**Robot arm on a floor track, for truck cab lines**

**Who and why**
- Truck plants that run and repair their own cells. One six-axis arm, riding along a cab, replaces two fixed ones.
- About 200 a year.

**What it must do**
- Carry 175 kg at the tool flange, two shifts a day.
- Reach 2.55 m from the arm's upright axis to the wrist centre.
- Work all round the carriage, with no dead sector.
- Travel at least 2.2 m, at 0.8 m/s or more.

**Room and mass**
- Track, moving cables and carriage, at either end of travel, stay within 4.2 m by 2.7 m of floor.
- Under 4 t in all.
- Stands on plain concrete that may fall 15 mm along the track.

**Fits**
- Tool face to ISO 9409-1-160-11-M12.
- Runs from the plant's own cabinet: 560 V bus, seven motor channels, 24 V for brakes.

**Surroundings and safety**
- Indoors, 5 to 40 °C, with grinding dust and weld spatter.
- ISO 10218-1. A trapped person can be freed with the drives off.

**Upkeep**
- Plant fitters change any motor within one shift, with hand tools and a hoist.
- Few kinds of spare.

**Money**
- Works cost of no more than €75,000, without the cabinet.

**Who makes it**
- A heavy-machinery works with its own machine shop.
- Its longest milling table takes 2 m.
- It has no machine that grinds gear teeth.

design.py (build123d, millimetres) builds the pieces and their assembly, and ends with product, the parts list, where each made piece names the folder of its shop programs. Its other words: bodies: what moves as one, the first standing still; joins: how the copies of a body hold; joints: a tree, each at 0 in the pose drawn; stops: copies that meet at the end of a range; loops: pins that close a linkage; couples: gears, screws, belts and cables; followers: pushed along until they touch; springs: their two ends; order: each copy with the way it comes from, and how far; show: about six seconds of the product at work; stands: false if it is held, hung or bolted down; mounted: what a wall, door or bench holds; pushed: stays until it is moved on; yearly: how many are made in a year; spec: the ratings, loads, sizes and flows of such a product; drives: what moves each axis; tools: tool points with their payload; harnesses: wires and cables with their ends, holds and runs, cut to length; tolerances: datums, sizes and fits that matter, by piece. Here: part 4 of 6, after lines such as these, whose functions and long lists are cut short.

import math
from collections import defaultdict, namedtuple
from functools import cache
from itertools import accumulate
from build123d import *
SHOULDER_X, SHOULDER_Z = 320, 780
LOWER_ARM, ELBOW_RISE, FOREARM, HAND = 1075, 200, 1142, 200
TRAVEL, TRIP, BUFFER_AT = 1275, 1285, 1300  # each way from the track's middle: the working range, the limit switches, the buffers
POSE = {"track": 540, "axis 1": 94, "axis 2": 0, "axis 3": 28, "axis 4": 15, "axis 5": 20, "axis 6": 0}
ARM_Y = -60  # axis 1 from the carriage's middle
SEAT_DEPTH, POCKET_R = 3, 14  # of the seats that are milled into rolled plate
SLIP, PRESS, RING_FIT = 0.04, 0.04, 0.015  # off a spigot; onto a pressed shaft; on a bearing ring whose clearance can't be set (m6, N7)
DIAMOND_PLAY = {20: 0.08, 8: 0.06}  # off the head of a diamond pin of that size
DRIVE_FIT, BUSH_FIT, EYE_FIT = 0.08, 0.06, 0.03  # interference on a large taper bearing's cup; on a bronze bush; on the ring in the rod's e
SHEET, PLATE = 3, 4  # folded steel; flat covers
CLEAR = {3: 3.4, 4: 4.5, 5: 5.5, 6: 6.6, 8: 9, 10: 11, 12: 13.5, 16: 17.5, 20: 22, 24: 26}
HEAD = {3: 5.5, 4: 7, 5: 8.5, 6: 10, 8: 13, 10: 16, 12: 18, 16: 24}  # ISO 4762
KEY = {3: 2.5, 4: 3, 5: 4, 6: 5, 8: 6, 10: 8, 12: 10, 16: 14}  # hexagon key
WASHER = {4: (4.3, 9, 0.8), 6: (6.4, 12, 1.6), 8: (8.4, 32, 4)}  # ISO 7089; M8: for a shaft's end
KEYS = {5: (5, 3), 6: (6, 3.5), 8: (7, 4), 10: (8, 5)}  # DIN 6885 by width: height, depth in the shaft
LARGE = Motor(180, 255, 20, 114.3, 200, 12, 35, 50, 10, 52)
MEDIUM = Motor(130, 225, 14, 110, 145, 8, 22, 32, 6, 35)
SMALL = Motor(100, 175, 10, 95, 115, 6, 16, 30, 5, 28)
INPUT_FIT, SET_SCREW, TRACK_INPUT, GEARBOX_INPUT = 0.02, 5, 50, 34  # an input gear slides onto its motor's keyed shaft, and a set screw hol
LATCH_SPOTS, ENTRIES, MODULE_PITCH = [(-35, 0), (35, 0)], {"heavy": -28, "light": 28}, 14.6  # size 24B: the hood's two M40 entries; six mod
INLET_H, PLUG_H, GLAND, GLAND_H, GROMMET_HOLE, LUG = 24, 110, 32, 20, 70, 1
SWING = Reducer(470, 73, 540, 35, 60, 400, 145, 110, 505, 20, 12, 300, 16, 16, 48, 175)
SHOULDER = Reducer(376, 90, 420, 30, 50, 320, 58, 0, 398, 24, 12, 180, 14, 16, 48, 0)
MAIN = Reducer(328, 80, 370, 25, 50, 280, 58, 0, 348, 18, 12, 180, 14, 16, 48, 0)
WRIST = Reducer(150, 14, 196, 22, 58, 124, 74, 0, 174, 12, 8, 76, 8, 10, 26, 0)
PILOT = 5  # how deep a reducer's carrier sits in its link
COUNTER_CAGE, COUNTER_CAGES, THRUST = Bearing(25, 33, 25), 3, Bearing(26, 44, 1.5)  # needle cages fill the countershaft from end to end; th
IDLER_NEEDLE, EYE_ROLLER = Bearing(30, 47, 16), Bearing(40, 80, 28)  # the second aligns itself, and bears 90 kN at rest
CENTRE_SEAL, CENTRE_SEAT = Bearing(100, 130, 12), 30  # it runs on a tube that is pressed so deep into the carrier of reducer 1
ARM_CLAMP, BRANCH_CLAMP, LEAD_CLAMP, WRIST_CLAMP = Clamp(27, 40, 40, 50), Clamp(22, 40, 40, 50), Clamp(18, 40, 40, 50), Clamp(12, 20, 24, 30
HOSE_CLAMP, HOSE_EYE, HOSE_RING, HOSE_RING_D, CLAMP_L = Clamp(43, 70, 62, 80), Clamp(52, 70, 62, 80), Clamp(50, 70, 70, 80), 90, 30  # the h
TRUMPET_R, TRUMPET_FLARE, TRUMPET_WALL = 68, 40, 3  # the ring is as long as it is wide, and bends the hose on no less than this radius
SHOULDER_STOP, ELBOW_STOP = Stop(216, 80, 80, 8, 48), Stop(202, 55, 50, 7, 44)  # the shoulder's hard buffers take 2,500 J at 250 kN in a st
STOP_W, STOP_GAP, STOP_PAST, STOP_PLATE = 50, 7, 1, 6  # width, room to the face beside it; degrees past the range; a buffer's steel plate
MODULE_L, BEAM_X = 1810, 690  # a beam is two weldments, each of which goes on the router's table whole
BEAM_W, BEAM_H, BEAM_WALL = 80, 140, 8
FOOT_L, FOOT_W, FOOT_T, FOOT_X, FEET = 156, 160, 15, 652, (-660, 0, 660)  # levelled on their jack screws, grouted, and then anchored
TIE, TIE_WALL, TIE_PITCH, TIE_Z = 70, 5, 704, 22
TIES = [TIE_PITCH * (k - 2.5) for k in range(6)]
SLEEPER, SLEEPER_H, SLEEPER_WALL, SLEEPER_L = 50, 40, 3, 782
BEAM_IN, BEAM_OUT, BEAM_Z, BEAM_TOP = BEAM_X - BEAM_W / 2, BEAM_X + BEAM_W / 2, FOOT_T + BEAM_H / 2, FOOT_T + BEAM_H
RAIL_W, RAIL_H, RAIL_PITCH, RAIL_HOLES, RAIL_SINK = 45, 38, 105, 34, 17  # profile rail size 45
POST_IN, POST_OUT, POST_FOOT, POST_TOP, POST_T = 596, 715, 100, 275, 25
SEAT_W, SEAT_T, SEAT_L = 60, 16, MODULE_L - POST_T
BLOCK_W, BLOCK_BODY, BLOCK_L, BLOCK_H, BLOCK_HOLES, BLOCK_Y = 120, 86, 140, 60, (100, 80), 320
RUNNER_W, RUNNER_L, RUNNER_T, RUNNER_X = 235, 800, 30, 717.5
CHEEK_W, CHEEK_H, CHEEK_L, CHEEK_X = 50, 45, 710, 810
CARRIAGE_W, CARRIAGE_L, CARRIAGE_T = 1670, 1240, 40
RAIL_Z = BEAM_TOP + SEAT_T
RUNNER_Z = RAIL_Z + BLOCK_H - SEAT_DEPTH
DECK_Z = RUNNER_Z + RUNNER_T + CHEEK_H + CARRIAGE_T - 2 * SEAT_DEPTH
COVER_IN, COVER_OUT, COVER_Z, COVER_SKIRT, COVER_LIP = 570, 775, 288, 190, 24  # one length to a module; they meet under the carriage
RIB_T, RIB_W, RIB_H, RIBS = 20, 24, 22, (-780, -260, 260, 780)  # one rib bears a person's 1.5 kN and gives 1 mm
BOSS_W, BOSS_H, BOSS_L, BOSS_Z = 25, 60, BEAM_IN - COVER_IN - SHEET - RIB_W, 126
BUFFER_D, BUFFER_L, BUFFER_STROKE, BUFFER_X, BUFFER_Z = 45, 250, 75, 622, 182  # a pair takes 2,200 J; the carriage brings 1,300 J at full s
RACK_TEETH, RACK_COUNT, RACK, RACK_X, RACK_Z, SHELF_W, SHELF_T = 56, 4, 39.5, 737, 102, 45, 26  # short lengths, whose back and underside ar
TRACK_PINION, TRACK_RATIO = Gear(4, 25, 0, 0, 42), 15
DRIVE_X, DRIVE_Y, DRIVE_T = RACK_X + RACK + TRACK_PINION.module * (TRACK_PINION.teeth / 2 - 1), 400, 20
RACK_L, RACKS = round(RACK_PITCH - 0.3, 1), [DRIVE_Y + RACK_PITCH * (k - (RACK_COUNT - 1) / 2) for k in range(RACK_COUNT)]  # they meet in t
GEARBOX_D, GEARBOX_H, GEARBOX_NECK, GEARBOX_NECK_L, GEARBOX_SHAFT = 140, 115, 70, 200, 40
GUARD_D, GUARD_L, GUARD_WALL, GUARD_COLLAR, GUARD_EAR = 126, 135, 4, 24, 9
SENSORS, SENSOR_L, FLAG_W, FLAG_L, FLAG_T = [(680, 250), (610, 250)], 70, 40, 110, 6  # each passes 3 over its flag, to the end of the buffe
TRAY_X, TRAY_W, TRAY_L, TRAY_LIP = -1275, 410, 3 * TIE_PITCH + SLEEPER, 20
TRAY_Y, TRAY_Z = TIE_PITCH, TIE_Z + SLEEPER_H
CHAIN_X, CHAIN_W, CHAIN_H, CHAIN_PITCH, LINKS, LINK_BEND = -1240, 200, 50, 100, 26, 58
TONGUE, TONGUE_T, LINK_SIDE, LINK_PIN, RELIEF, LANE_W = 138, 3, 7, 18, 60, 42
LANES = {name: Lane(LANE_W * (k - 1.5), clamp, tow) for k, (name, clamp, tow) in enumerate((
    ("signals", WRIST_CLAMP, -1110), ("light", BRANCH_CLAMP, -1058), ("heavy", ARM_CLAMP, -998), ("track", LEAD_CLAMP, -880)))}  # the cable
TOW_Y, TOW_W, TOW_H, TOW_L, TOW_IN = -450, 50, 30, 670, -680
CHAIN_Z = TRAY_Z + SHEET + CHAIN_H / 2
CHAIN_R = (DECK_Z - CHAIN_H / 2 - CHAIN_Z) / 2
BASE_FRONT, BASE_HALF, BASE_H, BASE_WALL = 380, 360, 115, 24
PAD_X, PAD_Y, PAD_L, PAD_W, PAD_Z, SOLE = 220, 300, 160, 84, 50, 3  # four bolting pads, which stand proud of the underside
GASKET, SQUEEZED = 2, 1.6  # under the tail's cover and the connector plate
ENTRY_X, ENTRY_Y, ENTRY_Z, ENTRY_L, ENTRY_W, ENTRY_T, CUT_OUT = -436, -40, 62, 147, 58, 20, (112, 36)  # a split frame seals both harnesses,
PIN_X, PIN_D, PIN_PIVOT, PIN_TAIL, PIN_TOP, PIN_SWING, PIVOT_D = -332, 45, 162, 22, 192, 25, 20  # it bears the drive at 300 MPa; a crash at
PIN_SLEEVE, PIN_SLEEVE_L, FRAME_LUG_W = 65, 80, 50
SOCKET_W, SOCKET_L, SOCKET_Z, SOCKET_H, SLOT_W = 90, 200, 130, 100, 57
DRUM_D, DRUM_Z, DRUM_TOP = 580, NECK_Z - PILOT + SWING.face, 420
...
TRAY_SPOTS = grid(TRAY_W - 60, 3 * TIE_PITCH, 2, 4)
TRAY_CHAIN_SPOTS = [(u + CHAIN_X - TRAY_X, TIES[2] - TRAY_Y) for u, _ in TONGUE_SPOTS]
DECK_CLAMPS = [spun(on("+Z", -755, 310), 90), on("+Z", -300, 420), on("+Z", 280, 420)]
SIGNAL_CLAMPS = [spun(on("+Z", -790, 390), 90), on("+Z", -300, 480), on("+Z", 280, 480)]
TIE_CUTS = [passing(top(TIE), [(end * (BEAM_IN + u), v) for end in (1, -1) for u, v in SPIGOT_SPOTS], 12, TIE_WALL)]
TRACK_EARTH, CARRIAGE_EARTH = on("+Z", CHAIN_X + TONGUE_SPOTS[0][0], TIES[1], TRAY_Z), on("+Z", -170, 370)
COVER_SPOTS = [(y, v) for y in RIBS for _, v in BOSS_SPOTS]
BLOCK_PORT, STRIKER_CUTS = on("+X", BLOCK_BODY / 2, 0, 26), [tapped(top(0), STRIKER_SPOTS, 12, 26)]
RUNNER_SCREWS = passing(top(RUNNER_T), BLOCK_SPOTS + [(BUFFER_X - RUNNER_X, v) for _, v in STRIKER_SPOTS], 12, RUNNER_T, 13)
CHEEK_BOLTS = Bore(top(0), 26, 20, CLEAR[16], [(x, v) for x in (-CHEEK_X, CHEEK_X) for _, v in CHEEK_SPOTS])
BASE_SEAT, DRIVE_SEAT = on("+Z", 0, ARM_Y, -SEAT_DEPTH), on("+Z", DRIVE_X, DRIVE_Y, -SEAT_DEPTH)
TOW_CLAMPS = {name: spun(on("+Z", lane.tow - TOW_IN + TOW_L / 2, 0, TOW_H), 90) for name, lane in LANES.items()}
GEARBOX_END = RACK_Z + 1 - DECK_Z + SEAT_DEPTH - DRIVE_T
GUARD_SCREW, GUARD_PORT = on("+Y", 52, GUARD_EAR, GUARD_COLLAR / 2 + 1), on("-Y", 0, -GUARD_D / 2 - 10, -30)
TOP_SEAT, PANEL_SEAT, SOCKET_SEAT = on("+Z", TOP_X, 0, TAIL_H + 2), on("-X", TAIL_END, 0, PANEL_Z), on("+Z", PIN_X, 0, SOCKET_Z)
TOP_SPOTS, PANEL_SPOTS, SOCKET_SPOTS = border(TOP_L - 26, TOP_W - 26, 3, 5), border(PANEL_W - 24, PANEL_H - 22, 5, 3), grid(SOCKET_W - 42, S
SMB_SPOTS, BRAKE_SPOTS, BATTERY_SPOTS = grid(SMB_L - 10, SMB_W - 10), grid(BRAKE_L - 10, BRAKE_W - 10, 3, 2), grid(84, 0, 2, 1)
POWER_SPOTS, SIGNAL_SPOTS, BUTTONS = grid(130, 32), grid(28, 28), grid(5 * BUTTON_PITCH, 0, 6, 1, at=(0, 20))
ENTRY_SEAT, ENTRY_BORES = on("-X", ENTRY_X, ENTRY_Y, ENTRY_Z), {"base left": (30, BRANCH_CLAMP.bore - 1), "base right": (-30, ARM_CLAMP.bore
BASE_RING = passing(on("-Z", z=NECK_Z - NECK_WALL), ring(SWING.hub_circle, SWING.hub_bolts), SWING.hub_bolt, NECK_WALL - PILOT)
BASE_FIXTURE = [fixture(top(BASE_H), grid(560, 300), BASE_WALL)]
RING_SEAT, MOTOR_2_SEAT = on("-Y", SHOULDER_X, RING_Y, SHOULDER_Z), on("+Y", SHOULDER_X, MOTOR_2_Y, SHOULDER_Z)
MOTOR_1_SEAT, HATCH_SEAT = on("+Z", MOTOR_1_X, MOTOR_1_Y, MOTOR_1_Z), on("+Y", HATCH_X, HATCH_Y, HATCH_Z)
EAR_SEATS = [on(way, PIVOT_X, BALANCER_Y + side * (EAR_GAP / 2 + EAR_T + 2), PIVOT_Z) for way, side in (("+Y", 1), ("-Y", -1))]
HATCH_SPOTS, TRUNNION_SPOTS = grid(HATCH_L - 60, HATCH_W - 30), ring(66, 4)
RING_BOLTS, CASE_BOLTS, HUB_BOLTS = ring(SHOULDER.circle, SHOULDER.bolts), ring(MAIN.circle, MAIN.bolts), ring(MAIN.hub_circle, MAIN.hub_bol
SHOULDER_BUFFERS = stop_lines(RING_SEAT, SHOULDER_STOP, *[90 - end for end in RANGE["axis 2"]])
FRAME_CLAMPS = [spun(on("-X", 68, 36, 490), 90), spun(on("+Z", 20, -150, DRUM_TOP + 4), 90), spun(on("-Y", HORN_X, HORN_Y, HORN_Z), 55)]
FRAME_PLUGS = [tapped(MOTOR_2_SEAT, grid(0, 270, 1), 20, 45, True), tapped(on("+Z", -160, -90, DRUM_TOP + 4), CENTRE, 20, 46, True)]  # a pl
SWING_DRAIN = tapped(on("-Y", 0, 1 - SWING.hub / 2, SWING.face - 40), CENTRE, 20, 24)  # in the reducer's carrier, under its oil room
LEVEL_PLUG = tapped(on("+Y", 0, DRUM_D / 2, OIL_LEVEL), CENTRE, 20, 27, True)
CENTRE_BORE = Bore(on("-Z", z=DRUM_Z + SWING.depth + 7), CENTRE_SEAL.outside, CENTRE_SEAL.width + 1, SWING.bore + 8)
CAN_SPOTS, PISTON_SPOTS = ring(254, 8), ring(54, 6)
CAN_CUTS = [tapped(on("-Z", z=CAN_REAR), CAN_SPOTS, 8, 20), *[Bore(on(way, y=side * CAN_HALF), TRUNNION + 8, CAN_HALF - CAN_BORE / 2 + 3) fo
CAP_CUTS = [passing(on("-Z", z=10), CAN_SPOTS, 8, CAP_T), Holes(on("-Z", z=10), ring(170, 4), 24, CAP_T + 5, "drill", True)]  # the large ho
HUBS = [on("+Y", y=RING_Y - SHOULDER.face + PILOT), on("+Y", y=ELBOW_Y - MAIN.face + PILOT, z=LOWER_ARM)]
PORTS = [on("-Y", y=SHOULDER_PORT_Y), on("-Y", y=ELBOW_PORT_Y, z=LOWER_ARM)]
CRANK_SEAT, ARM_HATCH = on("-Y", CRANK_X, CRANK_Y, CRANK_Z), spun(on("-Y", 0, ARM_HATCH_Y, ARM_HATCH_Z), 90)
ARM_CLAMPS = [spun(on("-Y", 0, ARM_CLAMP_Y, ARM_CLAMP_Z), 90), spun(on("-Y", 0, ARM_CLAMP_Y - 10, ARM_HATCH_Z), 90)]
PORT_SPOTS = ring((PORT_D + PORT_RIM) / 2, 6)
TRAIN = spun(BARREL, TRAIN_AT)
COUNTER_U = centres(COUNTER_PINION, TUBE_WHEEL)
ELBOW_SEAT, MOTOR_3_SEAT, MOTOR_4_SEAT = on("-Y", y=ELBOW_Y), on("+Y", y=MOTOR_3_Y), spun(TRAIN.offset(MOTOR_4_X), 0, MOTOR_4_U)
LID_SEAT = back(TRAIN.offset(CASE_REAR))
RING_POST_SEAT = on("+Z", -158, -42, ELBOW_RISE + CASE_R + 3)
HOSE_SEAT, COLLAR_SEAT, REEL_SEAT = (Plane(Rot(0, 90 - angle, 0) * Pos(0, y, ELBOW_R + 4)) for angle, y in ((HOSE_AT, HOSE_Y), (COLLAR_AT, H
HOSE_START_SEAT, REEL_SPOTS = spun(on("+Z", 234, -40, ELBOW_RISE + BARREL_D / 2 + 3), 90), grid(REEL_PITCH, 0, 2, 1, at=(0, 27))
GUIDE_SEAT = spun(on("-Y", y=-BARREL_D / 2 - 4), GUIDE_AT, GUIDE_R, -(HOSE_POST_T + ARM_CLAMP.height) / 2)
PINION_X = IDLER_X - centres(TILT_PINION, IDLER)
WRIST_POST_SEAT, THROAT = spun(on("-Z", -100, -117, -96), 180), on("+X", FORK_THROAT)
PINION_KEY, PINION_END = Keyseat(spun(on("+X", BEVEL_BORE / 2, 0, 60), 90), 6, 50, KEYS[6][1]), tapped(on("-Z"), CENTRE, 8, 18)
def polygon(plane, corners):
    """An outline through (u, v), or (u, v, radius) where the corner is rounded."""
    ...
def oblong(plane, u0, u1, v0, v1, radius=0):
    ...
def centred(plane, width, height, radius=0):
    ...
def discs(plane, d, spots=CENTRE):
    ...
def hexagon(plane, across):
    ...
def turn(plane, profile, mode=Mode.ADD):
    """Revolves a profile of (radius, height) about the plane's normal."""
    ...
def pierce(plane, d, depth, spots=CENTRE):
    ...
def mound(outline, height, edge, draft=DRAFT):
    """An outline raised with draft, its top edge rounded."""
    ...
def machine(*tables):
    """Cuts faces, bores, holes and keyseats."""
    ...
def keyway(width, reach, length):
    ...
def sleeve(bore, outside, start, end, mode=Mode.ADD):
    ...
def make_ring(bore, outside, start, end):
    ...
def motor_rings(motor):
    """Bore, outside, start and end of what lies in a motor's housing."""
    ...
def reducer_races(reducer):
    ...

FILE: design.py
def make_bevel_output():
    with BuildPart() as shaft:
        sleeve(BEVEL_BORE, 45, 0, BEVEL_BOX)
        sleeve(BEVEL_BORE, 74, 20.05, BEVEL_BOX - 20.05)
        keyway(PINION_KEY.width, BEVEL_BORE / 2 + 2.8, BEVEL_BOX)
    return shaft.part


# ---- Bought: bearings, seals, guides and small parts

def race(bearing, taper, play):
    """The line between a bearing's outer ring and its rollers."""
    mid, rise, width = (bearing.bore + bearing.outside) / 4 + play, (bearing.outside - bearing.bore) / 8, bearing.width
    if taper:
        return [(mid - rise / 3, 0), (mid + rise, width)]
    return [(mid, 0), (mid, width / 5 - play), (mid + rise, width / 5 - play), (mid + rise, width * 0.8 + play), (mid, width * 0.8 + play), (mid, width)]


@cache
def make_outer_ring(bearing, taper=False, inset=0):
    with BuildPart() as outer:
        turn(Plane.XY, [(bearing.outside / 2, 0, 1), (bearing.outside / 2, bearing.width, 1), *race(bearing, taper, 0.03)[::-1]])
        sleeve(0, 2 * bearing.outside, inset, bearing.width - inset, Mode.INTERSECT)
    return outer.part


@cache
def make_inner_ring(bearing, taper=False):
    with BuildPart() as inner:
        turn(Plane.XY, [(bearing.bore / 2, bearing.width, 1), (bearing.bore / 2, 0, 1), *race(bearing, taper, 0)])
    return inner.part


@cache
def make_shaft_seal(seal):
    r, h, w = seal.bore / 2, (seal.outside - seal.bore) / 2, seal.width
    shape = [(0.93, 0), (1, 0.1), (1, 0.9), (0.93, 1), (0.72, 1), (0.72, 0.28), (0.36, 0.28), (0.36, 0.95), (0.23, 0.95), (0, 0.72), (0.2, 0.28), (0.22, 0)]
    with BuildPart() as lip:
        turn(Plane.XY, [(r + a * h, b * w) for a, b in shape])
    return lip.part


@cache
def make_trunnion_bush():
    with BuildPart() as bush:
        sleeve(TRUNNION + SLIP, TRUNNION + 8 + BUSH_FIT, -22, 0)
        sleeve(TRUNNION + SLIP, 58, 0, EAR_GAP / 2 - CAN_HALF - TRUNNION_FLOAT)
    return bush.part


def rail_section(play):
    w, waist, h = RAIL_W / 2 + play, RAIL_W / 2 - 6 + play, RAIL_H
    half = [(w, -play), (w, h * 0.45), (waist, h * 0.58), (waist, h * 0.68), (w, h * 0.8), (w, h + play)]
    return polygon(on("-Y"), half + [(-u, v) for u, v in half[::-1]])


@cache
def make_rail():
    with BuildPart() as rail:
        extrude(rail_section(0), SEAT_L, both=True)
        machine([passing(top(RAIL_H), RAIL_SPOTS, 12, RAIL_H, RAIL_SINK)])
    return rail.part


@cache
def make_rail_block():
    with BuildPart() as block:
        extrude(centred(top(10), BLOCK_BODY, BLOCK_L, 3), BLOCK_H - 12)
        extrude(centred(top(BLOCK_H), BLOCK_W, 102), -20)
        extrude(rail_section(0.05), BLOCK_L, both=True, mode=Mode.SUBTRACT)
        pierce(top(BLOCK_H), 12, 20, grid(*BLOCK_HOLES))
        pierce(BLOCK_PORT, 8, 8)
    return block.part


def link_cheeks(pivot, reach, pins):
    """A pair of side plates from a pivot along x: the inner pair with pins, or the outer pair with eyes."""
    start = CHAIN_W / 2 - (2 * LINK_SIDE + 0.2 if pins else LINK_SIDE)
    for way, side in (("+Y", 1), ("-Y", -1)):
        face = on(way, pivot, side * start)
        extrude(discs(face, CHAIN_H), LINK_SIDE)
        extrude(oblong(face, min(0, reach), max(0, reach), -CHAIN_H / 2, CHAIN_H / 2), LINK_SIDE)
        extrude(centred(on(way, pivot + reach, side * CHAIN_W / 2), 24, CHAIN_H), -2 * LINK_SIDE - 1)
        extrude(discs(face, LINK_PIN + 0.2 * (not pins)), 2 * LINK_SIDE, mode=Mode.ADD if pins else Mode.SUBTRACT)


def link_floor(start, end, z=-CHAIN_H / 2):
    half = CHAIN_W / 2 - 2 * LINK_SIDE - 0.5
    extrude(oblong(top(z), start, end, -half, half), TONGUE_T)


@cache
def make_chain_link():
    gap = CHAIN_H / 2 * math.tan(math.radians(LINK_BEND / 2))  # the inner bars meet at the tightest bend, the outer ones when straight
    with BuildPart() as link:
        link_cheeks(0, CHAIN_PITCH / 2, False)
        link_cheeks(CHAIN_PITCH, -CHAIN_PITCH / 2, True)
        link_floor(0, CHAIN_PITCH)
        link_floor(gap, CHAIN_PITCH - gap, CHAIN_H / 2 - TONGUE_T)
        for v in (-LANE_W, 0, LANE_W):  # separators
            extrude(centred(on("+Z", CHAIN_PITCH / 2, v), 20, 2), CHAIN_H / 2 - 1, both=True)
    return link.part


def make_chain_bracket(way):
    with BuildPart() as bracket:
        link_cheeks(0, way * RELIEF, way < 0)
        link_floor(*sorted((0, way * (TONGUE + 15))))
        extrude(centred(on("+X", way * RELIEF), 4 * LANE_W, CHAIN_H), 12, both=True)  # strain relief
        for lane in LANES.values():
            extrude(discs(on("+X", way * RELIEF, lane.across), lane.clamp.bore), 12, both=True, mode=Mode.SUBTRACT)
        pierce(spun(on("+Z", way * TONGUE), 90), CLEAR[6], CHAIN_H, TONGUE_SPOTS)
    return bracket.part


@cache
def make_clamp(clamp):
    with BuildPart() as block:
        half = clamp.pitch / 2 + 8
        extrude(polygon(on("+X"), [(-half, 0), (half, 0), (half, clamp.height, 2.5), (-half, clamp.height, 2.5)]), CLAMP_L / 2, both=True)
        turn(on("+X", z=clamp.height / 2), [(0, -CLAMP_L / 2), (clamp.bore / 2 + 2, -CLAMP_L / 2), (clamp.bore / 2, 4 - CLAMP_L / 2), (clamp.bore / 2, CLAMP_L / 2 - 4), (clamp.bore / 2 + 2, CLAMP_L / 2), (0, CLAMP_L / 2)], Mode.SUBTRACT)
        pierce(top(clamp.height), CLEAR[6], clamp.height, grid(0, clamp.pitch, 1))
    return block.part


def make_hose_ring():
    """Its bore flares both ways like a trumpet."""
    middle, end, flare = on("+X", z=HOSE_RING_D / 2), HOSE_RING_D / 2, math.radians(TRUMPET_FLARE)
    apex = HOSE_RING.bore / 2 - TRUMPET_R * (1 / math.cos(flare) - 1)
    trumpet = lambda wall: [(0, -end), (apex + wall + end * math.tan(flare), -end), (apex + wall, 0, TRUMPET_R), (apex + wall + end * math.tan(flare), end), (0, end)]
    with BuildPart() as guide:
        extrude(oblong(on("+X"), -HOSE_RING.pitch / 2 - 8, HOSE_RING.pitch / 2 + 8, 0, HOSE_RING.height, 2), CLAMP_L / 2, both=True)
        turn(middle, trumpet(TRUMPET_WALL))
        turn(middle, trumpet(0), Mode.SUBTRACT)
        pierce(top(HOSE_RING.height), CLEAR[6], HOSE_RING.height, grid(0, HOSE_RING.pitch, 1))
    return guide.part


@cache
def make_hose_retractor():
    """Drawn at rest, its cord wound in. The collar grips the hose, and goes with it round the drum"""
    axle = on("+Y", 0, -REEL_W / 2, REEL_D / 2 + 2)
    collar = Plane(REEL_SEAT.location.inverse() * COLLAR_SEAT.location * on("+X", z=HOSE_EYE.height / 2).location)
    eye, mouth = collar.from_local_coords((HOSE_EYE.bore / 2 + 4, 0)), Vector(REEL_D / 2 - 10, 0, REEL_D / 3)
    with BuildPart() as reel:
        extrude(centred(spun(Plane.XY, 0, 0, 9), REEL_PITCH + 16, REEL_W + 18, 6), REEL_FOOT)
        turn(axle, stepped([(REEL_D, REEL_W)], edge=5))
        pierce(top(REEL_FOOT), CLEAR[6], REEL_FOOT, REEL_SPOTS)
        extrude(discs(Plane(mouth, z_dir=eye - mouth), CORD), (eye - mouth).length)
        turn(collar, [(r, z, 4) for r, z in ((HOSE_EYE.bore / 2 - 1, -CLAMP_L / 2), (HOSE_EYE.height / 2 + 1, -CLAMP_L / 2), (HOSE_EYE.height / 2 + 1, CLAMP_L / 2), (HOSE_EYE.bore / 2 - 1, CLAMP_L / 2))])
    return reel.part


@cache
def make_block_buffer(length, width, height):
    """Polyurethane, bonded to a steel plate on which the sunk screws bear."""
    with BuildPart() as buffer:
        add(mound(centred(Plane.XY, length, width, 8), height, 5, 0))
        machine([passing(top(height), buffer_spots(length), 8, height, height - STOP_PLATE)])
    return buffer.part


@cache
def make_track_buffer():
    """Its rod is drawn run out."""
    with BuildPart() as buffer:
        turn(top(-POST_T + 1), stepped([(20, POST_T - 1), (BUFFER_D, BUFFER_L - BUFFER_STROKE - 20), (16, BUFFER_STROKE), (35, 20)]))
    return buffer.part


@cache
def make_grease_nipple():
    with BuildPart() as nipple:
        turn(Plane.XY, [(0, -6), (4, -6), (4, 3), (2.4, 5.5), (3.25, 7), (2, 10), (0, 10)])
        extrude(hexagon(Plane.XY, 9), 3)
    return nipple.part


def make_lubricator():
    with BuildPart() as cartridge:
        turn(top(-12), stepped([(8, 12), (18, 6), (52, 56)], edge=2))
    return cartridge.part


@cache
def make_tube_plug(width, height, wall):
    with BuildPart() as plug:
        extrude(centred(Plane.XY, width - 2 * wall, height - 2 * wall, wall), -16)
        extrude(centred(top(-3), width - 2 * wall - 5, height - 2 * wall - 5, wall), -13, mode=Mode.SUBTRACT)
    return plug.part


def make_power_inlet():
    with BuildPart() as inlet:
        extrude(centred(Plane.XY, 142, 46, 4), 4)
        extrude(centred(Plane.XY, 120, 43, 4), INLET_H)
        extrude(centred(Plane.XY, 108, 33, 3), -INLET_H)
        extrude(centred(top(INLET_H), 110, 33, 3), -12, mode=Mode.SUBTRACT)
        pierce(top(4), CLEAR[4], 4, POWER_SPOTS)
        for way, side in (("+Y", 1), ("-Y", -1)):  # sprung locking levers, whose rollers catch behind the hood's pins
            extrude(discs(on(way, 0, side * 21, 10), 8, LATCH_SPOTS), 4)
            for x, _ in LATCH_SPOTS:
                extrude(centred(on(way, x, side * 24.6, INLET_H), 14, 38, 5), 1.2)
            extrude(discs(on(way, 0, side * 23.8, INLET_H + 14), 6, LATCH_SPOTS), 1)
    return inlet.part


def make_power_plug():
    with BuildPart() as plug:
        add(mound(centred(Plane.XY, 120, 43, 10), PLUG_H - 18, 6))
        for x in ENTRIES.values():
            extrude(hexagon(on("+Z", x, 0, PLUG_H), 46), -24)
        extrude(centred(Plane.XY, 110, 33, 3), -11)
        extrude(discs(on("+Y", z=8), 5.9, LATCH_SPOTS), 24.5, both=True)
    return plug.part


def make_signal_inlet():
    with BuildPart() as inlet:
        extrude(centred(Plane.XY, 36, 36, 3), 4)
        extrude(discs(Plane.XY, 23), INLET_H, both=True)
        pierce(top(4), CLEAR[3], 4, SIGNAL_SPOTS)
    return inlet.part


def make_cable_entry():
    with BuildPart() as entry:
        add(mound(centred(Plane.XY, ENTRY_L, ENTRY_W, 6), ENTRY_T, 2, 0))
        for u, bore in ENTRY_BORES.values():
            pierce(on("+Z", u, 0, ENTRY_T), bore, ENTRY_T)
        pierce(top(ENTRY_T), CLEAR[5], ENTRY_T, POWER_SPOTS)
    return entry.part


def make_battery():
    with BuildPart() as pack:
        add(mound(centred(Plane.XY, 70, 60, 8), 36, 4, 0))
        extrude(centred(Plane.XY, 96, 24, 4), 4)
        pierce(top(4), CLEAR[4], 4, BATTERY_SPOTS)
    return pack.part


@cache
def make_limit_switch():
    with BuildPart() as switch:
        sleeve(0, 18, -CARRIAGE_T, SENSOR_L - CARRIAGE_T - 12)
        sleeve(0, 12, 0, SENSOR_L - CARRIAGE_T)
        extrude(hexagon(Plane.XY, 24), 4)
    return switch.part


@cache
def make_standoff(thread, length, stud):
    with BuildPart() as standoff:
        extrude(hexagon(Plane.XY, HEAD[thread]), length)
        sleeve(0, thread, -stud, 0)
        pierce(top(length), thread, 8)
    return standoff.part


def make_gland():
    with BuildPart() as gland:
        extrude(hexagon(Plane.XY, 36), 8)
        add(mound(discs(Plane.XY, 34), GLAND_H, 4, 0))
        sleeve(0, GLAND, -8, 0)
        sleeve(0, LEAD_CLAMP.bore, -8, GLAND_H, Mode.SUBTRACT)
    return gland.part


def make_grommet():
    r = GROMMET_HOLE / 2
    with BuildPart() as grommet:
        turn(Plane.XY, [(r - 5, -4, 4), (r + 5, -4, 2), (r + 5, 0), (r, 0), (r, PLATE), (r + 5, PLATE), (r + 5, PLATE + 4, 2), (r - 5, PLATE + 4, 4)])
    return grommet.part


@cache
def make_button_cap():
    """It buttons into the connector plate; its stem ends 0.5 over the switch."""
    with BuildPart() as cap:
        turn(Plane.XY, [(0, -6.4), (3, -6.4), (3, -1.5), (6, -1.5), (6, 0), (5, 0), (5, PLATE), (8, PLATE), (8, PLATE + 5, 4), (0, PLATE + 5)])
    return cap.part


@cache
def make_blind_plug(hole):
    with BuildPart() as plug:
        turn(top(-8), stepped([(1.03 * hole, 8), (hole + 4, 1.5)], edge=0.5))
    return plug.part


@cache
def make_washer(thread):
    bore, outside, thick = WASHER[thread]
    return make_ring(bore, outside, 0, thick)


def make_lock_nut():
    with BuildPart() as nut:
        extrude(hexagon(Plane.XY, 7), 5)
        pierce(top(5), 4, 5)
    return nut.part


def make_taper_plug(thread, length):
    with BuildPart() as plug:
        turn(top(-length), stepped([(thread, length)], edge=0.6))
        extrude(hexagon(Plane.XY, thread / 2), -length / 2, mode=Mode.SUBTRACT)
    return plug.part


@cache
def make_oil_plug():
    with BuildPart() as plug:
        turn(top(-10), stepped([(20, 10), (25, 4)]))
        extrude(hexagon(top(4), 10), -8, mode=Mode.SUBTRACT)
    return plug.part


@cache
def make_key(seat):
    with BuildPart() as key:
        with BuildSketch():
            SlotOverall(seat.length, seat.width)
        extrude(amount=KEYS[seat.width][0])
    return key.part


@cache
def make_dowel(d, length):
    with BuildPart() as dowel:
        turn(Plane.XY, stepped([(d, length)]))
    return dowel.part


def make_diamond_pin(d, length, pressed):
    """Its head is relieved on both x sides, so that it locates only across the line to the round dowel; along that line it has about 4 times its play."""
    with BuildPart() as pin:
        turn(Plane.XY, stepped([(d, length)]))
        sleeve(d - DIAMOND_PLAY[d], d + 1, pressed, length, Mode.SUBTRACT)
        for side in (1, -1):
            extrude(polygon(top(pressed), [(side * u * d, v * d) for u, v in ((0.05, -0.6), (0.6, -0.6), (0.6, 0.6), (0.05, 0.6), (0.42, 0))][::side]), length, mode=Mode.SUBTRACT)
    return pin.part


def make_set_screw():
    with BuildPart() as screw:
        turn(top(-SET_SCREW), stepped([(SET_SCREW, SET_SCREW)], edge=0.6))
        extrude(hexagon(Plane.XY, SET_SCREW / 2), -2, mode=Mode.SUBTRACT)
    return screw.part


@cache
def make_screw(thread, length):
    with BuildPart() as screw:
        turn(top(-length), stepped([(thread, length), (HEAD[thread], thread)], edge=thread / 20))
        extrude(hexagon(top(thread), KEY[thread]), -0.55 * thread, mode=Mode.SUBTRACT)
    return screw.part


@cache
def make_bolt(thread, length):
    with BuildPart() as bolt:
        extrude(hexagon(Plane.XY, 1.5 * thread), 0.625 * thread)
        sleeve(0, thread, -length, 0)
    return bolt.part


# ---- Where the links stand

CARRIAGE = Pos(0, POSE["track"], DECK_Z)
BASE = CARRIAGE * Pos(0, ARM_Y, 0)
FRAME = BASE * Rot(0, 0, POSE["axis 1"])
LOWER = FRAME * Pos(SHOULDER_X, 0, SHOULDER_Z) * Rot(0, POSE["axis 2"], 0)
UPPER = LOWER * Pos(0, 0, LOWER_ARM) * Rot(0, POSE["axis 3"], 0)
TUBE = UPPER * Pos(0, 0, ELBOW_RISE) * Rot(WRIST_ROLL + POSE["axis 4"], 0, 0)
FORK = TUBE * Pos(FOREARM, 0, 0)
TILT = FORK * Rot(0, -POSE["axis 5"], 0)
FLANGE = TILT * Rot(POSE["axis 6"], 0, 0)
DRIVE = CARRIAGE * DRIVE_SEAT.offset(DRIVE_T).location
PANEL = BASE * PANEL_SEAT.offset(SQUEEZED).location
FLOOR, UP, DOWN = Pos(0, 0, 0), (0, 0, 1), (0, 0, -1)


def point(place, x=0, y=0, z=0):
    return [round(v, 4) for v in (place * Pos(x, y, z)).position]


def heading(place, way=UP):
    return [round(v, 8) for v in (place * Pos(*way)).position - place.position]


def balancer_pull(axis_2):
    """Length and rise of the line from the trunnions to the crank pin."""
    (u, v), = polar(CRANK, CRANK_AT - axis_2)
    forward, rise = SHOULDER_X - u - PIVOT_X, SHOULDER_Z - v - PIVOT_Z
    return math.hypot(forward, rise), math.degrees(math.atan2(rise, forward))


PULL, PULL_RISE = balancer_pull(POSE["axis 2"])
CAN = FRAME * Pos(PIVOT_X, BALANCER_Y, PIVOT_Z) * Rot(0, 90 - PULL_RISE, 0)
ROD_END = PULL - EYE_L - ROD_L
ROD = CAN * Pos(0, 0, ROD_END)


def spring_ends(spring):
    """Where a spring stands in the can: on the seat in front, and on the piston behind."""
    return CAN_FLOOR - SPRING_RIM - spring.step * SPRING_STEP, ROD_END + ROD_SEAT + (spring.step - 1) * SPRING_STEP


def fitted(spring):
    front, rear = spring_ends(spring)
    return front - rear


def meshed(gear, angle, other, toward):
    """How the other gear stands, which lies that way from a gear turned by this angle."""
    return toward + 180 - 180 / other.teeth + (toward - angle) * gear.teeth / other.teeth


COUNTER_AT = meshed(TUBE_WHEEL, WRIST_ROLL + POSE["axis 4"] - TRAIN_AT, COUNTER_PINION, 0)
IDLER_AT = meshed(TILT_WHEEL, 0, IDLER, 180)
COUNTER = UPPER * TRAIN.location * Pos(COUNTER_U, 0, CASE_REAR + THRUST.width + END_FLOAT / 2) * Rot(0, 0, COUNTER_AT)
PINION_4 = UPPER * MOTOR_4_SEAT.location * Rot(0, 0, meshed(COUNTER_WHEEL, COUNTER_AT, MOTOR_PINION, 0))
PINION_5 = FORK * on("+Y", PINION_X).location * Rot(0, 0, meshed(IDLER, IDLER_AT, TILT_PINION, 180))
PINION_7 = DRIVE * Rot(0, 0, 180 + math.degrees(2 * POSE["track"] / TRACK_PINION.module / TRACK_PINION.teeth))


def chain_pivots(track):
    """(y, z) of each pivot: along the tray, round the bend, and back to the tow arm."""
    start, end = TIES[2] + TONGUE, track + TOW_Y + TONGUE

    def lay(bend):
        def at_length(s):
            angle = min(max((s - bend) / CHAIN_R, 0), math.pi)
            return start + min(s, bend, 2 * bend + math.pi * CHAIN_R - s) + CHAIN_R * math.sin(angle), CHAIN_Z + CHAIN_R * (1 - math.cos(angle))
        pivots, s = [at_length(0)], 0
        for _ in range(LINKS):
            for _ in range(8):
                s += CHAIN_PITCH - math.dist(at_length(s), pivots[-1])
            pivots.append(at_length(s))
        return pivots

    bend = (LINKS * CHAIN_PITCH + end - start - math.pi * CHAIN_R) / 2
    for _ in range(6):
        bend += (end - lay(bend)[-1][0]) / 2
    return lay(bend)


def chain_slopes(track):
    pivots = chain_pivots(track)
    return [abs(math.degrees(math.atan2(b[1] - a[1], b[0] - a[0]))) for a, b in zip(pivots, pivots[1:])]


def chain_bends(track):
    slopes = chain_slopes(track)
    return [b - a for a, b in zip([0] + slopes, slopes)]


CHAIN = [Pos(CHAIN_X, y, z) * Rot(slope, 0, 90) for (y, z), slope in zip(chain_pivots(POSE["track"]), chain_slopes(POSE["track"]) + [180])]
RING_POST, WRIST_POST, GUIDE = (link * seat.location * on("-Y", y=HOSE_POST_T / 2).location for link, seat in ((UPPER, RING_POST_SEAT), (FORK, WRIST_POST_SEAT), (UPPER, GUIDE_SEAT)))
LID = UPPER * LID_SEAT.location

# Each motor: size, the body that carries it, where it stands, and the ratio of the gear unit that it drives.
MOTORS = {"track": (LARGE, "carriage", DRIVE * Pos(0, 0, GEARBOX_H) * Rot(0, 0, 90), TRACK_RATIO),
          "axis 1": (LARGE, "frame", FRAME * spun(MOTOR_1_SEAT, -90).location, 200),
          "axis 2": (LARGE, "frame", FRAME * spun(MOTOR_2_SEAT, 90).location, 290),
          "axis 3": (LARGE, "arm housing", UPPER * spun(MOTOR_3_SEAT, -90).location, 220),
          "axis 4": (MEDIUM, "arm housing", UPPER * MOTOR_4_SEAT.offset(GEARHEAD_T).location, GEARHEAD_RATIO),
          "axis 5": (MEDIUM, "tube", FORK * spun(on("-X", BEVEL_X - BEVEL_FLANGE_T), 90).location, BEVEL_RATIO),
          "axis 6": (SMALL, "tilt housing", TILT * spun(on("-X", TILT_FRONT - 4), 180).location, 141)}
SIZE = {LARGE: "Large", MEDIUM: "Medium", SMALL: "Small", SWING: "Swing", SHOULDER: "Shoulder", MAIN: "Main", WRIST: "Wrist"}
# Each input gear: name, diameter, and how far it reaches from the motor's flange.
INPUTS = {"track": ("Track gearbox input", TRACK_INPUT, GEARBOX_H - 31),
          "axis 1": ("Swing input gear", SWING.pinion, MOTOR_1_Z - DRUM_Z - SWING.depth + 30),
          "axis 2": ("Shoulder input gear", SHOULDER.pinion, MOTOR_2_Y - RING_Y - SHOULDER.depth + 30),
          "axis 3": ("Elbow input gear", MAIN.pinion, MOTOR_3_Y - ELBOW_Y - MAIN.depth + 30),
          "axis 4": ("Gearhead input", GEARBOX_INPUT, GEARHEAD_T - 5),
          "axis 5": ("Bevel gearbox input", GEARBOX_INPUT, PINION_X - BEVEL_X + BEVEL_FLANGE_T - 38),
          "axis 6": ("Wrist input gear", WRIST.pinion, ADAPTER_T + 4 - WRIST.depth + 30)}


# ---- Assembly: each call places copies on a body and gives the step that fits them

PLACES, BODIES, JOINS, PART, CLAMPS = defaultdict(list), defaultdict(list), [], {}, {}
SPRINGS = {"Outer": OUTER_SPRING, "Middle": MIDDLE_SPRING, "Inner": INNER_SPRING}
CLAMP_NAMES = {ARM_CLAMP: "Arm clamp", BRANCH_CLAMP: "Branch clamp", WRIST_CLAMP: "Small clamp", LEAD_CLAMP: "Lead clamp", HOSE_CLAMP: "Hose clamp", HOSE_EYE: "Hose eye", HOSE_RING: "Hose ring"}


def at(link, plane=Plane.XY, spots=CENTRE, lift=0):
    return [link * plane.location * Pos(u, v, lift) for u, v in spots]


def last(piece):
    return f"{piece}-{len(PLACES[piece])}"


def put(piece, body, places, way=UP, travel=150, join=None):
    """way: where it comes from, as the first copy sees it. join: (kind, the copies that each is joined to)."""
    names = []
    for place in places:
        PLACES[piece].append(place)
        names.append(last(piece))
    BODIES[body] += names
    JOINS.extend([name, other, join[0]] for name in names for other in (join or [None])[1:])
    return {"put": names, "from": heading(places[0], way), "travel": travel}


def together(*steps):
    return {**steps[0], "put": [name for step in steps for name in step["put"]]}


def group(name, steps, place, way=UP, travel=400):
    return [{"group": name, "steps": steps}, {"put": ["@" + name], "from": heading(place, way), "travel": travel}]


def sideways(step, way):
    """The step for what must go on to one side once it is lifted."""
    return {"put": step["put"], "path": [[round(step["travel"] * v, 4) for v in step["from"]], [round(500 * v, 4) for v in way]]}


def screws(thread, length, body, places):
    # On gears, shafts, reducers and the balancer they go in with thread locker
    return put(f"Screw M{thread}x{length}", body, places, travel=length + 10)


def bearing(name, outer_body, inner_body, place, way=UP, travel=120):
    return together(put(name + " outer ring", outer_body, [place], way, travel), put(name + " inner ring", inner_body, [place]))


def clamp_on(hold, clamp, body, place, path=((0, 0, 40),)):
    # A clamp's two halves are drawn as one; the upper half and the screws go on once the harness lies in it
    step = {"put": put(CLAMP_NAMES[clamp], body, [place])["put"], "path": [heading(place, leg) for leg in path]}
    CLAMPS[hold] = {"by": step["put"][0], "at": point(place, z=clamp.height / 2), "along": heading(place, WAYS["+X"])}
    return [step, screws(6, clamp.screw, body, at(place, top(clamp.height), grid(0, clamp.pitch, 1)))]


def motor_on(axis, screw):
    (motor, body, place, _), (gear, hub, _) = MOTORS[axis], INPUTS[axis]
    name, rotor, seat = SIZE[motor] + " motor", axis + " rotor", motor_key(motor)
    unit = together(put(name + " housing", body, [place]), put(name + " rotor", rotor, [place]), *[put(f"{name} {part}", body, [place]) for part in ("stator", "brake", "resolver")],
                    put(name + " bearing", body, [place, place * Pos(0, 0, motor_rings(motor)["stator"][3] + 4)]), put(name + " O-ring", body, [place * Pos(0, 0, -3.6)]),
                    put(name + " seal", body, at(place, on("-Z"))))
    hole = set_screw_hole(motor, hub)
    pinion = [put(name + " key", rotor, at(place, seat.plane, lift=-seat.depth)), put(gear, rotor, [place], DOWN),
              put("Set screw M5x5", rotor, at(place, hole.plane, lift=SET_SCREW - hole.depth), travel=15)]
    PART[axis] = {**PART.get(axis, {}), "housing": last(name + " housing"), "rotor": last(name + " rotor"), "gear": last(gear)}
    return [*group(axis + " motor", [unit, *pinion], place, travel=260), screws(motor.screw, screw, body, at(place, top(motor.flange), ring(motor.circle, 4)))]


def reducer_on(axis, reducer, seat, case_link, case_body, hub_link, hub_body):
    name, place = SIZE[reducer] + " reducer", case_link * seat.location
    step = together(put(name + " case", case_body, [place], travel=200), put(name + " carrier", hub_body, [hub_link]),
                    put(name + " bearing", case_body, [place * Pos(0, 0, z) for z in reducer_races(reducer)]), put(name + " seal", case_body, at(place, on("-Z", z=reducer.nose))),
                    put(name + " O-ring", case_body, at(place, top(-7))))
    PART[axis] = {**PART.get(axis, {}), "output": last(name + " carrier")}
    return step


def buffers_on(name, link, body, seats):
    return [step for holes in seats for step in (put(name, body, at(link, holes.plane), travel=30), screws(8, 20, body, at(link, holes.plane, holes.spots, STOP_PLATE)))]


def washered(thread, length, body, places, washer="Washer", lug=0):
    """Screws on washers. lug: room under the head for a ring terminal."""
    return [put(f"{washer} M{thread}", body, places, travel=20), screws(thread, length, body, [place * Pos(0, 0, WASHER[thread][2] + lug) for place in places])]


def dowelled(size, body, place, spots, holder):
    """A round dowel, and a diamond pin whose relief faces it."""
    first, second = spots
    line = math.degrees(math.atan2(second[1] - first[1], second[0] - first[0]))
    return [put(f"{kind} {size}", body, [place * Pos(*spot) * Rot(0, 0, line)], join=("press", holder)) for kind, spot in zip(("Dowel", "Diamond pin"), spots)]


def hub_place(link, seat, reducer):
    """Where a reducer's carrier stands when its face lies in a link's seat."""
    return link * back(seat.offset(reducer.face - PILOT)).location


def module_steps(name, side, end):
    """Half a beam, with all that is MAG-welded to it."""
    # It is stress-relieved and milled before its buffer post is welded on
    middle = side * Pos(0, end * MODULE_L / 2, 0)
    weld = lambda piece, places, way=UP: put(piece, "track", places, way, join=("weld", last("Beam")))
    steps = [put("Beam", "track", [middle * Pos(BEAM_X, 0, BEAM_Z) * Rot(90 - 90 * end, 0, 0)]),
             weld("Foot plate", [middle * Pos(FOOT_X, y, 0) for y in FEET], DOWN),
             weld("Tie spigot", [side * Pos(BEAM_IN, y, TIE_Z + TIE - TIE_WALL) for y in TIES if end * y > 0]),
             weld("Cover boss", at(middle, on("-X", BEAM_IN, 0, BOSS_Z), [(y, 0) for y in RIBS])),
             weld("Rail seat", [side * Pos(BEAM_X, end * SEAT_L / 2, BEAM_TOP)]),
             weld("Buffer post", at(side, on("-Y", y=end * (MODULE_L - POST_T / 2) + POST_T / 2)), WAYS["+Y"]),
             weld("Rack shelf", [middle * Pos(RACK_X, 0, RACK_Z - SHELF_T)]) if name == "far" else
             weld("Sleeper", [Pos(-BEAM_OUT - SLEEPER_L / 2, y, TIE_Z) for y in TIES if end * y < 0])]
    return group(f"module {len(PLACES['Beam'])}", steps, side, (0, end, 0))

def beam_steps(name, side):
    splice = lambda end: screws(12, 25, "track", at(side, on("-X", BEAM_IN, 0, BEAM_Z), [(end * u, v) for u, v in SPLICE_SPOTS]))
    steps = [*module_steps(name, side, 1), put("Splice bar", "track", at(side, on("+X", BEAM_IN + BEAM_WALL, 0, BEAM_Z)), WAYS["-X"]), splice(1), *module_steps(name, side, -1), splice(-1)]
    return group(name + " beam", steps, side, WAYS["+X"])


def cover_steps(side, end, flagged):
    middle, (x, y) = side * Pos(0, end * MODULE_L / 2, 0), SENSORS[end < 0]
    steps = [put("Track cover", "track", at(middle, on("-Z", COVER_IN, 0, COVER_Z))),
             put("Cover rib", "track", [middle * on("-Y", COVER_IN + SHEET, rib + RIB_T / 2, COVER_Z - SHEET).location for rib in RIBS], WAYS["-Y"], 200, ("weld", last("Track cover")))]
    if flagged:
        steps.append(put("Limit flag", "track", [Pos(x, y + end * (TRIP + FLAG_L / 2), COVER_Z)], join=("weld", last("Track cover"))))
    return [*group(f"cover {len(PLACES['Track cover'])}", steps, side), screws(8, 45, "track", at(middle, on("-X", COVER_IN, 0, BOSS_Z), COVER_SPOTS))]


def track_steps():
    near, far = Rot(0, 0, 180), FLOOR
    # The far beam is set straight and level, and the near one parallel to it, before the screws of ties and splices are drawn tight
    steps = [*beam_steps("near", near), put("Cross tie", "track", [Pos(0, y, TIE_Z) for y in TIES], WAYS["+X"]), *beam_steps("far", far),
             screws(12, 25, "track", [place for tie in PLACES["Cross tie"] for place in at(tie, top(TIE), TIE_CUTS[0].spots)]),
             put("Jack screw", "track", [place for foot in PLACES["Foot plate"] for place in at(foot, top(40), JACK_SPOTS)]),
             put("Floor anchor", "track", [place for foot in PLACES["Foot plate"] for place in at(foot, top(FOOT_T), ANCHOR_SPOTS)]),
             # Each rack is set to its neighbour's pitch with a mating piece and screwed down; only then are its dowels' holes opened and reamed through rack and shelf together
             *[step for rack in (Pos(RACK_X, y, RACK_Z) for y in RACKS) for step in (
                 put("Rack", "track", [rack]), screws(10, 60, "track", at(rack, top(RACK), RACK_SPOTS)), put("Dowel 10x60", "track", at(rack, top(-20), RACK_DOWELS), join=("press", last("Rack"))))],
             put("Sleeper plug", "track", at(FLOOR, on("-X", -BEAM_OUT - SLEEPER_L, 0, TIE_Z + SLEEPER_H / 2), [(y, 0) for y in TIES]))]
    JOINS.extend([f"Sleeper plug-{k + 1}", f"Sleeper-{k + 1}", "press"] for k in range(len(TIES)))
    for side in (near, far):
        rail, runner = side * Pos(BEAM_X, 0, RAIL_Z), Pos(0, POSE["track"], RUNNER_Z) * side * Pos(RUNNER_X, 0, 0)
        places, heads, sunk = [Pos(0, POSE["track"] + y, 0) * rail for y in (-BLOCK_Y, BLOCK_Y)], at(rail, top(RAIL_H - RAIL_SINK), RAIL_SPOTS), top(RUNNER_T - RUNNER_SCREWS.sink[1])
        blocks, covered = put("Rail block", "carriage", places), lambda place: abs(abs(place.position.Y - POSE["track"]) - BLOCK_Y) < (BLOCK_L + HEAD[12]) / 2 + 5
        striker = runner * Pos(BUFFER_X - RUNNER_X, 0, 0)
        steps += [together(put("Rail", "track", [rail]), blocks), screws(12, 35, "track", [place for place in heads if not covered(place)]),
                  screws(12, 35, "track", [place for place in heads if covered(place)]) | {"aside": {name: [0, -BLOCK_Y, 0] for name in blocks["put"]}},
                  put("Grease nipple", "carriage", [place * BLOCK_PORT.location for place in places], travel=30),
                  *group(f"runner {len(PLACES['Rail'])}", [put("Runner", "carriage", [runner]), put("Striker", "carriage", [striker], DOWN), screws(12, 40, "carriage", at(striker, sunk, STRIKER_SPOTS))], runner),
                  screws(12, 30, "carriage", at(runner, sunk, BLOCK_SPOTS)), put("Cheek", "carriage", [runner * Pos(CHEEK_X - RUNNER_X, 0, RUNNER_T - SEAT_DEPTH)])]
        for way, end in (("+Y", 1), ("-Y", -1)):
            steps += [put("Beam plug", "track", at(side, on(way, BEAM_X, end * MODULE_L, BEAM_Z)), join=("press", f"Beam-{len(PLACES['Beam plug']) + 1}")),
                      put("Track buffer", "track", at(side, back(on(way, BUFFER_X, end * SEAT_L, BUFFER_Z))), travel=40), *cover_steps(side, end, side is far)]
    steps += [put("Carriage plate", "carriage", [CARRIAGE]), screws(16, 80, "carriage", at(CARRIAGE, top(-CHEEK_BOLTS.depth), CHEEK_BOLTS.spots))]
    neck = DRIVE * Pos(0, 0, -GEARBOX_NECK_L)
    gearbox = [put("Drive plate", "carriage", [DRIVE * Pos(0, 0, -DRIVE_T)]),
               together(put("Track gearbox case", "carriage", [DRIVE], travel=300), put("Track gearbox output", "track pinion", [PINION_7])),
               screws(12, 30, "carriage", at(DRIVE, top(15), GEARBOX_BOLTS)),
               put("Pinion guard", "carriage", [neck], DOWN, join=("clamp", "Track gearbox case-1")), *washered(4, 25, "carriage", at(neck, GUARD_SCREW)),
               put("Lock nut M4", "carriage", at(neck, back(GUARD_SCREW), lift=2 * GUARD_EAR), travel=20), put("Lubricator", "carriage", at(neck, GUARD_PORT), travel=30),
               put("Track pinion", "track pinion", at(PINION_7, top(GEARBOX_END)), DOWN), put("End washer", "track pinion", at(PINION_7, on("-Z", z=GEARBOX_END))),
               screws(12, 30, "track pinion", at(PINION_7, on("-Z", z=GEARBOX_END - 8)))]
    PART["track"] = {"output": "Track gearbox output-1"}
    return steps + [*group("track gearbox", gearbox, DRIVE, WAYS["+X"]), put("Washer M12", "carriage", at(DRIVE, spots=DRIVE_BOLTS)),
                    screws(12, 40, "carriage", at(DRIVE, top(2.5), DRIVE_BOLTS)), *motor_on("track", 40),
                    put("Limit switch", "carriage", at(CARRIAGE, spots=SENSORS)),
                    *[step for k, seat in enumerate(DECK_CLAMPS, 1) for step in clamp_on(f"deck {k}", LEAD_CLAMP, "carriage", CARRIAGE * seat.location)],
                    *[step for k, seat in enumerate(SIGNAL_CLAMPS, 1) for step in clamp_on(f"signals {k}", WRIST_CLAMP, "carriage", CARRIAGE * seat.location)]]


def chain_steps():
    tray = Pos(TRAY_X, TRAY_Y, TRAY_Z)
    links = [*[put("Chain link", f"link {k + 1}", [place]) for k, place in enumerate(CHAIN[:-1])], put("Chain towed end", "carriage", CHAIN[-1:])]
    chain = [put("Chain fixed end", "track", [Pos(CHAIN[0].position) * Rot(0, 0, 90)]), *[{"put": link["put"], "in_place": "opened"} for link in links]]  # the cheeks spring over the pins
    nuts = put("Rivet nut", "track", at(tray, spots=TRAY_SPOTS + TRAY_CHAIN_SPOTS) + at(FLOOR, TRACK_EARTH))
    JOINS.extend([nut, f"Sleeper-{TIES.index(round(place.position.Y)) + 1}", "crimp"] for nut, place in zip(nuts["put"], PLACES["Rivet nut"]))
    return [nuts, *washered(6, 12, "track", at(FLOOR, TRACK_EARTH), "Earth lock washer", LUG), *washered(6, 12, "carriage", at(CARRIAGE, CARRIAGE_EARTH), "Earth lock washer", LUG),
            put("Tray", "track", [tray]), screws(6, 12, "track", at(tray, top(SHEET), TRAY_SPOTS)), *chain, screws(6, 16, "track", at(tray, top(SHEET + TONGUE_T), TRAY_CHAIN_SPOTS)),
            put("Tow arm", "carriage", [CARRIAGE * Pos(TOW_IN - TOW_L / 2, TOW_Y, 0)]), screws(10, 50, "carriage", at(CARRIAGE, on("+Z", 0, TOW_Y, TOW_H), TOW_BOLTS)),
            screws(6, 12, "carriage", at(CARRIAGE, on("-Z", CHAIN_X, TOW_Y, -TONGUE_T), TONGUE_SPOTS)),
            *[step for name, lane in LANES.items() for step in clamp_on("tow " + name, lane.clamp, "carriage", PLACES["Tow arm"][0] * TOW_CLAMPS[name].location)]]


def turret_steps():
    drum, pivot, entry = on("-Z", z=DRUM_Z), BASE * Pos(PIN_X, 0, PIN_PIVOT), BASE * ENTRY_SEAT.location
    stop = [put("Stop socket", "carriage", at(BASE, SOCKET_SEAT)), put("Stop pin", "stop pin", [pivot]),
            put("Friction ring", "carriage", [pivot * on(way, side * PIN_D / 2).location for way, side in (("+X", 1), ("-X", -1))], WAYS["+Y"]),
            put("Pivot pin", "carriage", at(pivot, on("+X", -SOCKET_W / 2)), join=("press", "Stop socket-1")),
            put("Stop sleeve", "stop pin", at(pivot, top(PIN_TOP - PIN_SLEEVE_L)), join=("press", "Stop pin-1"))]
    base = [put("Base", "carriage", [BASE]), put("Blind plug 8", "carriage", at(BASE, top(BASE_H), BASE_FIXTURE[0].spots), join=("press", "Base-1")),
            *group("stop", stop, BASE), screws(16, 130, "carriage", at(BASE, SOCKET_SEAT, SOCKET_SPOTS, SOCKET_H))]
    turret = [put("Frame", "frame", [FRAME]), put("Centre seal", "frame", at(FRAME, CENTRE_BORE.plane, lift=-CENTRE_BORE.depth), join=("press", "Frame-1")),
              *group("reducer 1", [reducer_on("axis 1", SWING, drum, FRAME, "frame", BASE * drum.location, "carriage"),  # tube and seal keep the oil out of the cables' way
                                   put("Centre tube", "carriage", at(BASE, top(DRUM_Z + SWING.depth - 12 - CENTRE_SEAT)), join=("press", "Swing reducer carrier-1"))], BASE, DOWN, 200),
              screws(12, 55, "frame", at(FRAME, drum, ring(SWING.circle, SWING.bolts), SWING.thick)),
              *group("base", base, BASE, DOWN), screws(16, 60, "carriage", at(BASE, BASE_RING.plane, BASE_RING.spots)), put("Oil plug", "carriage", at(BASE * drum.location, SWING_DRAIN.plane), travel=40),
              put("Cable entry", "carriage", [entry], travel=40), screws(5, 30, "carriage", at(entry, top(ENTRY_T), POWER_SPOTS))]  # its halves close round the harnesses
    CLAMPS.update({hold: {"by": "Cable entry-1", "at": point(entry, u, 0, ENTRY_T / 2), "along": heading(entry, DOWN)} for hold, (u, _) in ENTRY_BORES.items()})
    steps = [*dowelled("20x50", "carriage", CARRIAGE * BASE_SEAT.offset(-25).location, BASE_DOWELS, "Carriage plate-1"), *group("turret", turret, BASE)]
    for side in (1, -1):
        spots = [(x, y) for x, y in BASE_BOLTS if side * y > 0]
        steps += [sideways(put("Washer M24", "carriage", at(BASE, top(PAD_Z), spots), travel=100), (0, side, 0)),
                  sideways(put("Bolt M24x90", "carriage", at(BASE, top(PAD_Z + 4), spots), travel=100), (0, side, 0))]
    return steps


def shoulder_steps():
    return [*clamp_on("frame left", BRANCH_CLAMP, "frame", FRAME * FRAME_CLAMPS[0].location),
            *[step for hold, seat in zip(("frame right", "horn"), FRAME_CLAMPS[1:]) for step in clamp_on(hold, ARM_CLAMP, "frame", FRAME * seat.location)],
            *[put(name, "frame", at(FRAME, holes.plane, holes.spots), travel=40) for name, holes in zip(("Oil plug", "Taper plug"), FRAME_PLUGS)], put("Level plug", "frame", at(FRAME, LEVEL_PLUG.plane), travel=40),
            reducer_on("axis 2", SHOULDER, RING_SEAT, FRAME, "frame", hub_place(LOWER, HUBS[0], SHOULDER), "lower arm"), screws(12, 50, "frame", at(FRAME, RING_SEAT, RING_BOLTS, SHOULDER.thick)),
            *buffers_on("Shoulder buffer", FRAME, "frame", buffer_screws(SHOULDER_BUFFERS, SHOULDER_STOP)), *motor_on("axis 1", 40), *motor_on("axis 2", 40),
            *group("lower arm", [put("Lower arm", "lower arm", [LOWER]),
                                 *[step for hold, seat in zip(("arm low", "arm high"), ARM_CLAMPS) for step in clamp_on(hold, ARM_CLAMP, "lower arm", LOWER * seat.location)]], LOWER, WAYS["-Y"]),
            screws(16, 60, "lower arm", at(LOWER, back(HUBS[0]), HUB_BOLTS, PILOT + HUB_T)),
            put("Hub cover", "lower arm", at(LOWER, PORTS[0])), screws(6, 12, "lower arm", at(LOWER, PORTS[0], PORT_SPOTS, PLATE))]


def balancer_steps():
    cap, eye, pin = CAN * Pos(0, 0, CAN_REAR - CAP_T - 10), CAN * spun(on("-Y", 0, EYE_T / 2, PULL), 90).location, LOWER * CRANK_SEAT.location
    rod = [put("Pull rod", "balancer rod", [ROD]), *[put("Guide bush", "balancer rod", at(ROD, top(z)), DOWN, join=("press", "Pull rod-1")) for z in (50, 0)],
           put("Balancer piston", "balancer rod", at(ROD, top(-PISTON_T)), DOWN), screws(8, 35, "balancer rod", at(ROD, on("-Z", z=-PISTON_T), PISTON_SPOTS)),
           put("Spring guide", "balancer rod", at(ROD, top(ROD_SEAT)), travel=ROD_L), put("Stud M24x70", "balancer rod", at(ROD, top(ROD_L + 35)))]
    balancer = [put("Balancer can", "balancer", [CAN]), put("Rod bush", "balancer", at(CAN, top(CAN_FLOOR - 13)), join=("press", "Balancer can-1")),
                put("Rod wiper", "balancer", at(CAN, top(CAN_NOSE - ROD_WIPER.width)), join=("press", "Balancer can-1")),
                *[put("Trunnion bush", "balancer", at(CAN, holes.plane), join=("press", "Balancer can-1")) for holes in CAN_CUTS[1:]],
                put("Spring seat", "balancer", at(CAN, on("-Z", z=CAN_FLOOR)), travel=600),  # the end of the rod's bush centres it
                # The springs go in greased, and the middle one is wound left-hand; a press holds the piston down until the cap is on, and again to set the crank pin
                *[put(name + " spring", "balancer", at(CAN, on("-Z", z=spring_ends(spring)[0])), travel=600) for name, spring in SPRINGS.items()], *group("pull rod", rod, CAN, DOWN, 740),
                *group("balancer cap", [put("Balancer cap", "balancer", [cap]), put("Guide tube", "balancer", [cap], join=("weld", "Balancer cap-1"))], CAN, DOWN),
                screws(8, 40, "balancer", at(cap, CAP_CUTS[0].plane, CAN_SPOTS)), put("Rod eye", "balancer rod", [eye], WAYS["+X"]),
                put("Blind plug 24", "balancer", at(cap, CAP_CUTS[1].plane, CAP_CUTS[1].spots), join=("press", "Balancer cap-1")),
                put("Blind plug 20", "balancer", at(cap, on("-Z")), join=("press", "Guide tube-1")), bearing("Eye bearing", "balancer rod", "lower arm", pin * Pos(0, 0, EYE_GAP)),
                put("Eye spacer", "lower arm", [pin], DOWN, 30)]  # grease holds it in the eye's shoulder until the pin is in
    JOINS.append(["Eye bearing outer ring-1", "Rod eye-1", "press"])
    built, lowered = group("balancer", balancer, CAN, WAYS["-X"], 20)
    return [built, sideways(lowered, heading(CAN, DOWN)),
            *[step for seat in EAR_SEATS for step in (put("Trunnion pin", "frame", at(FRAME, seat, lift=-EAR_T - 26)), screws(8, 25, "frame", at(FRAME, seat, TRUNNION_SPOTS, 12)),
                                                      put("Grease nipple", "frame", at(FRAME, seat, lift=12), travel=20))],
            put("Crank pin", "lower arm", at(pin, top(1 - CRANK_BORE))),
            screws(12, 110, "lower arm", at(pin, top(EYE_GAP + EYE_ROLLER.width + CRANK_HEAD)))]
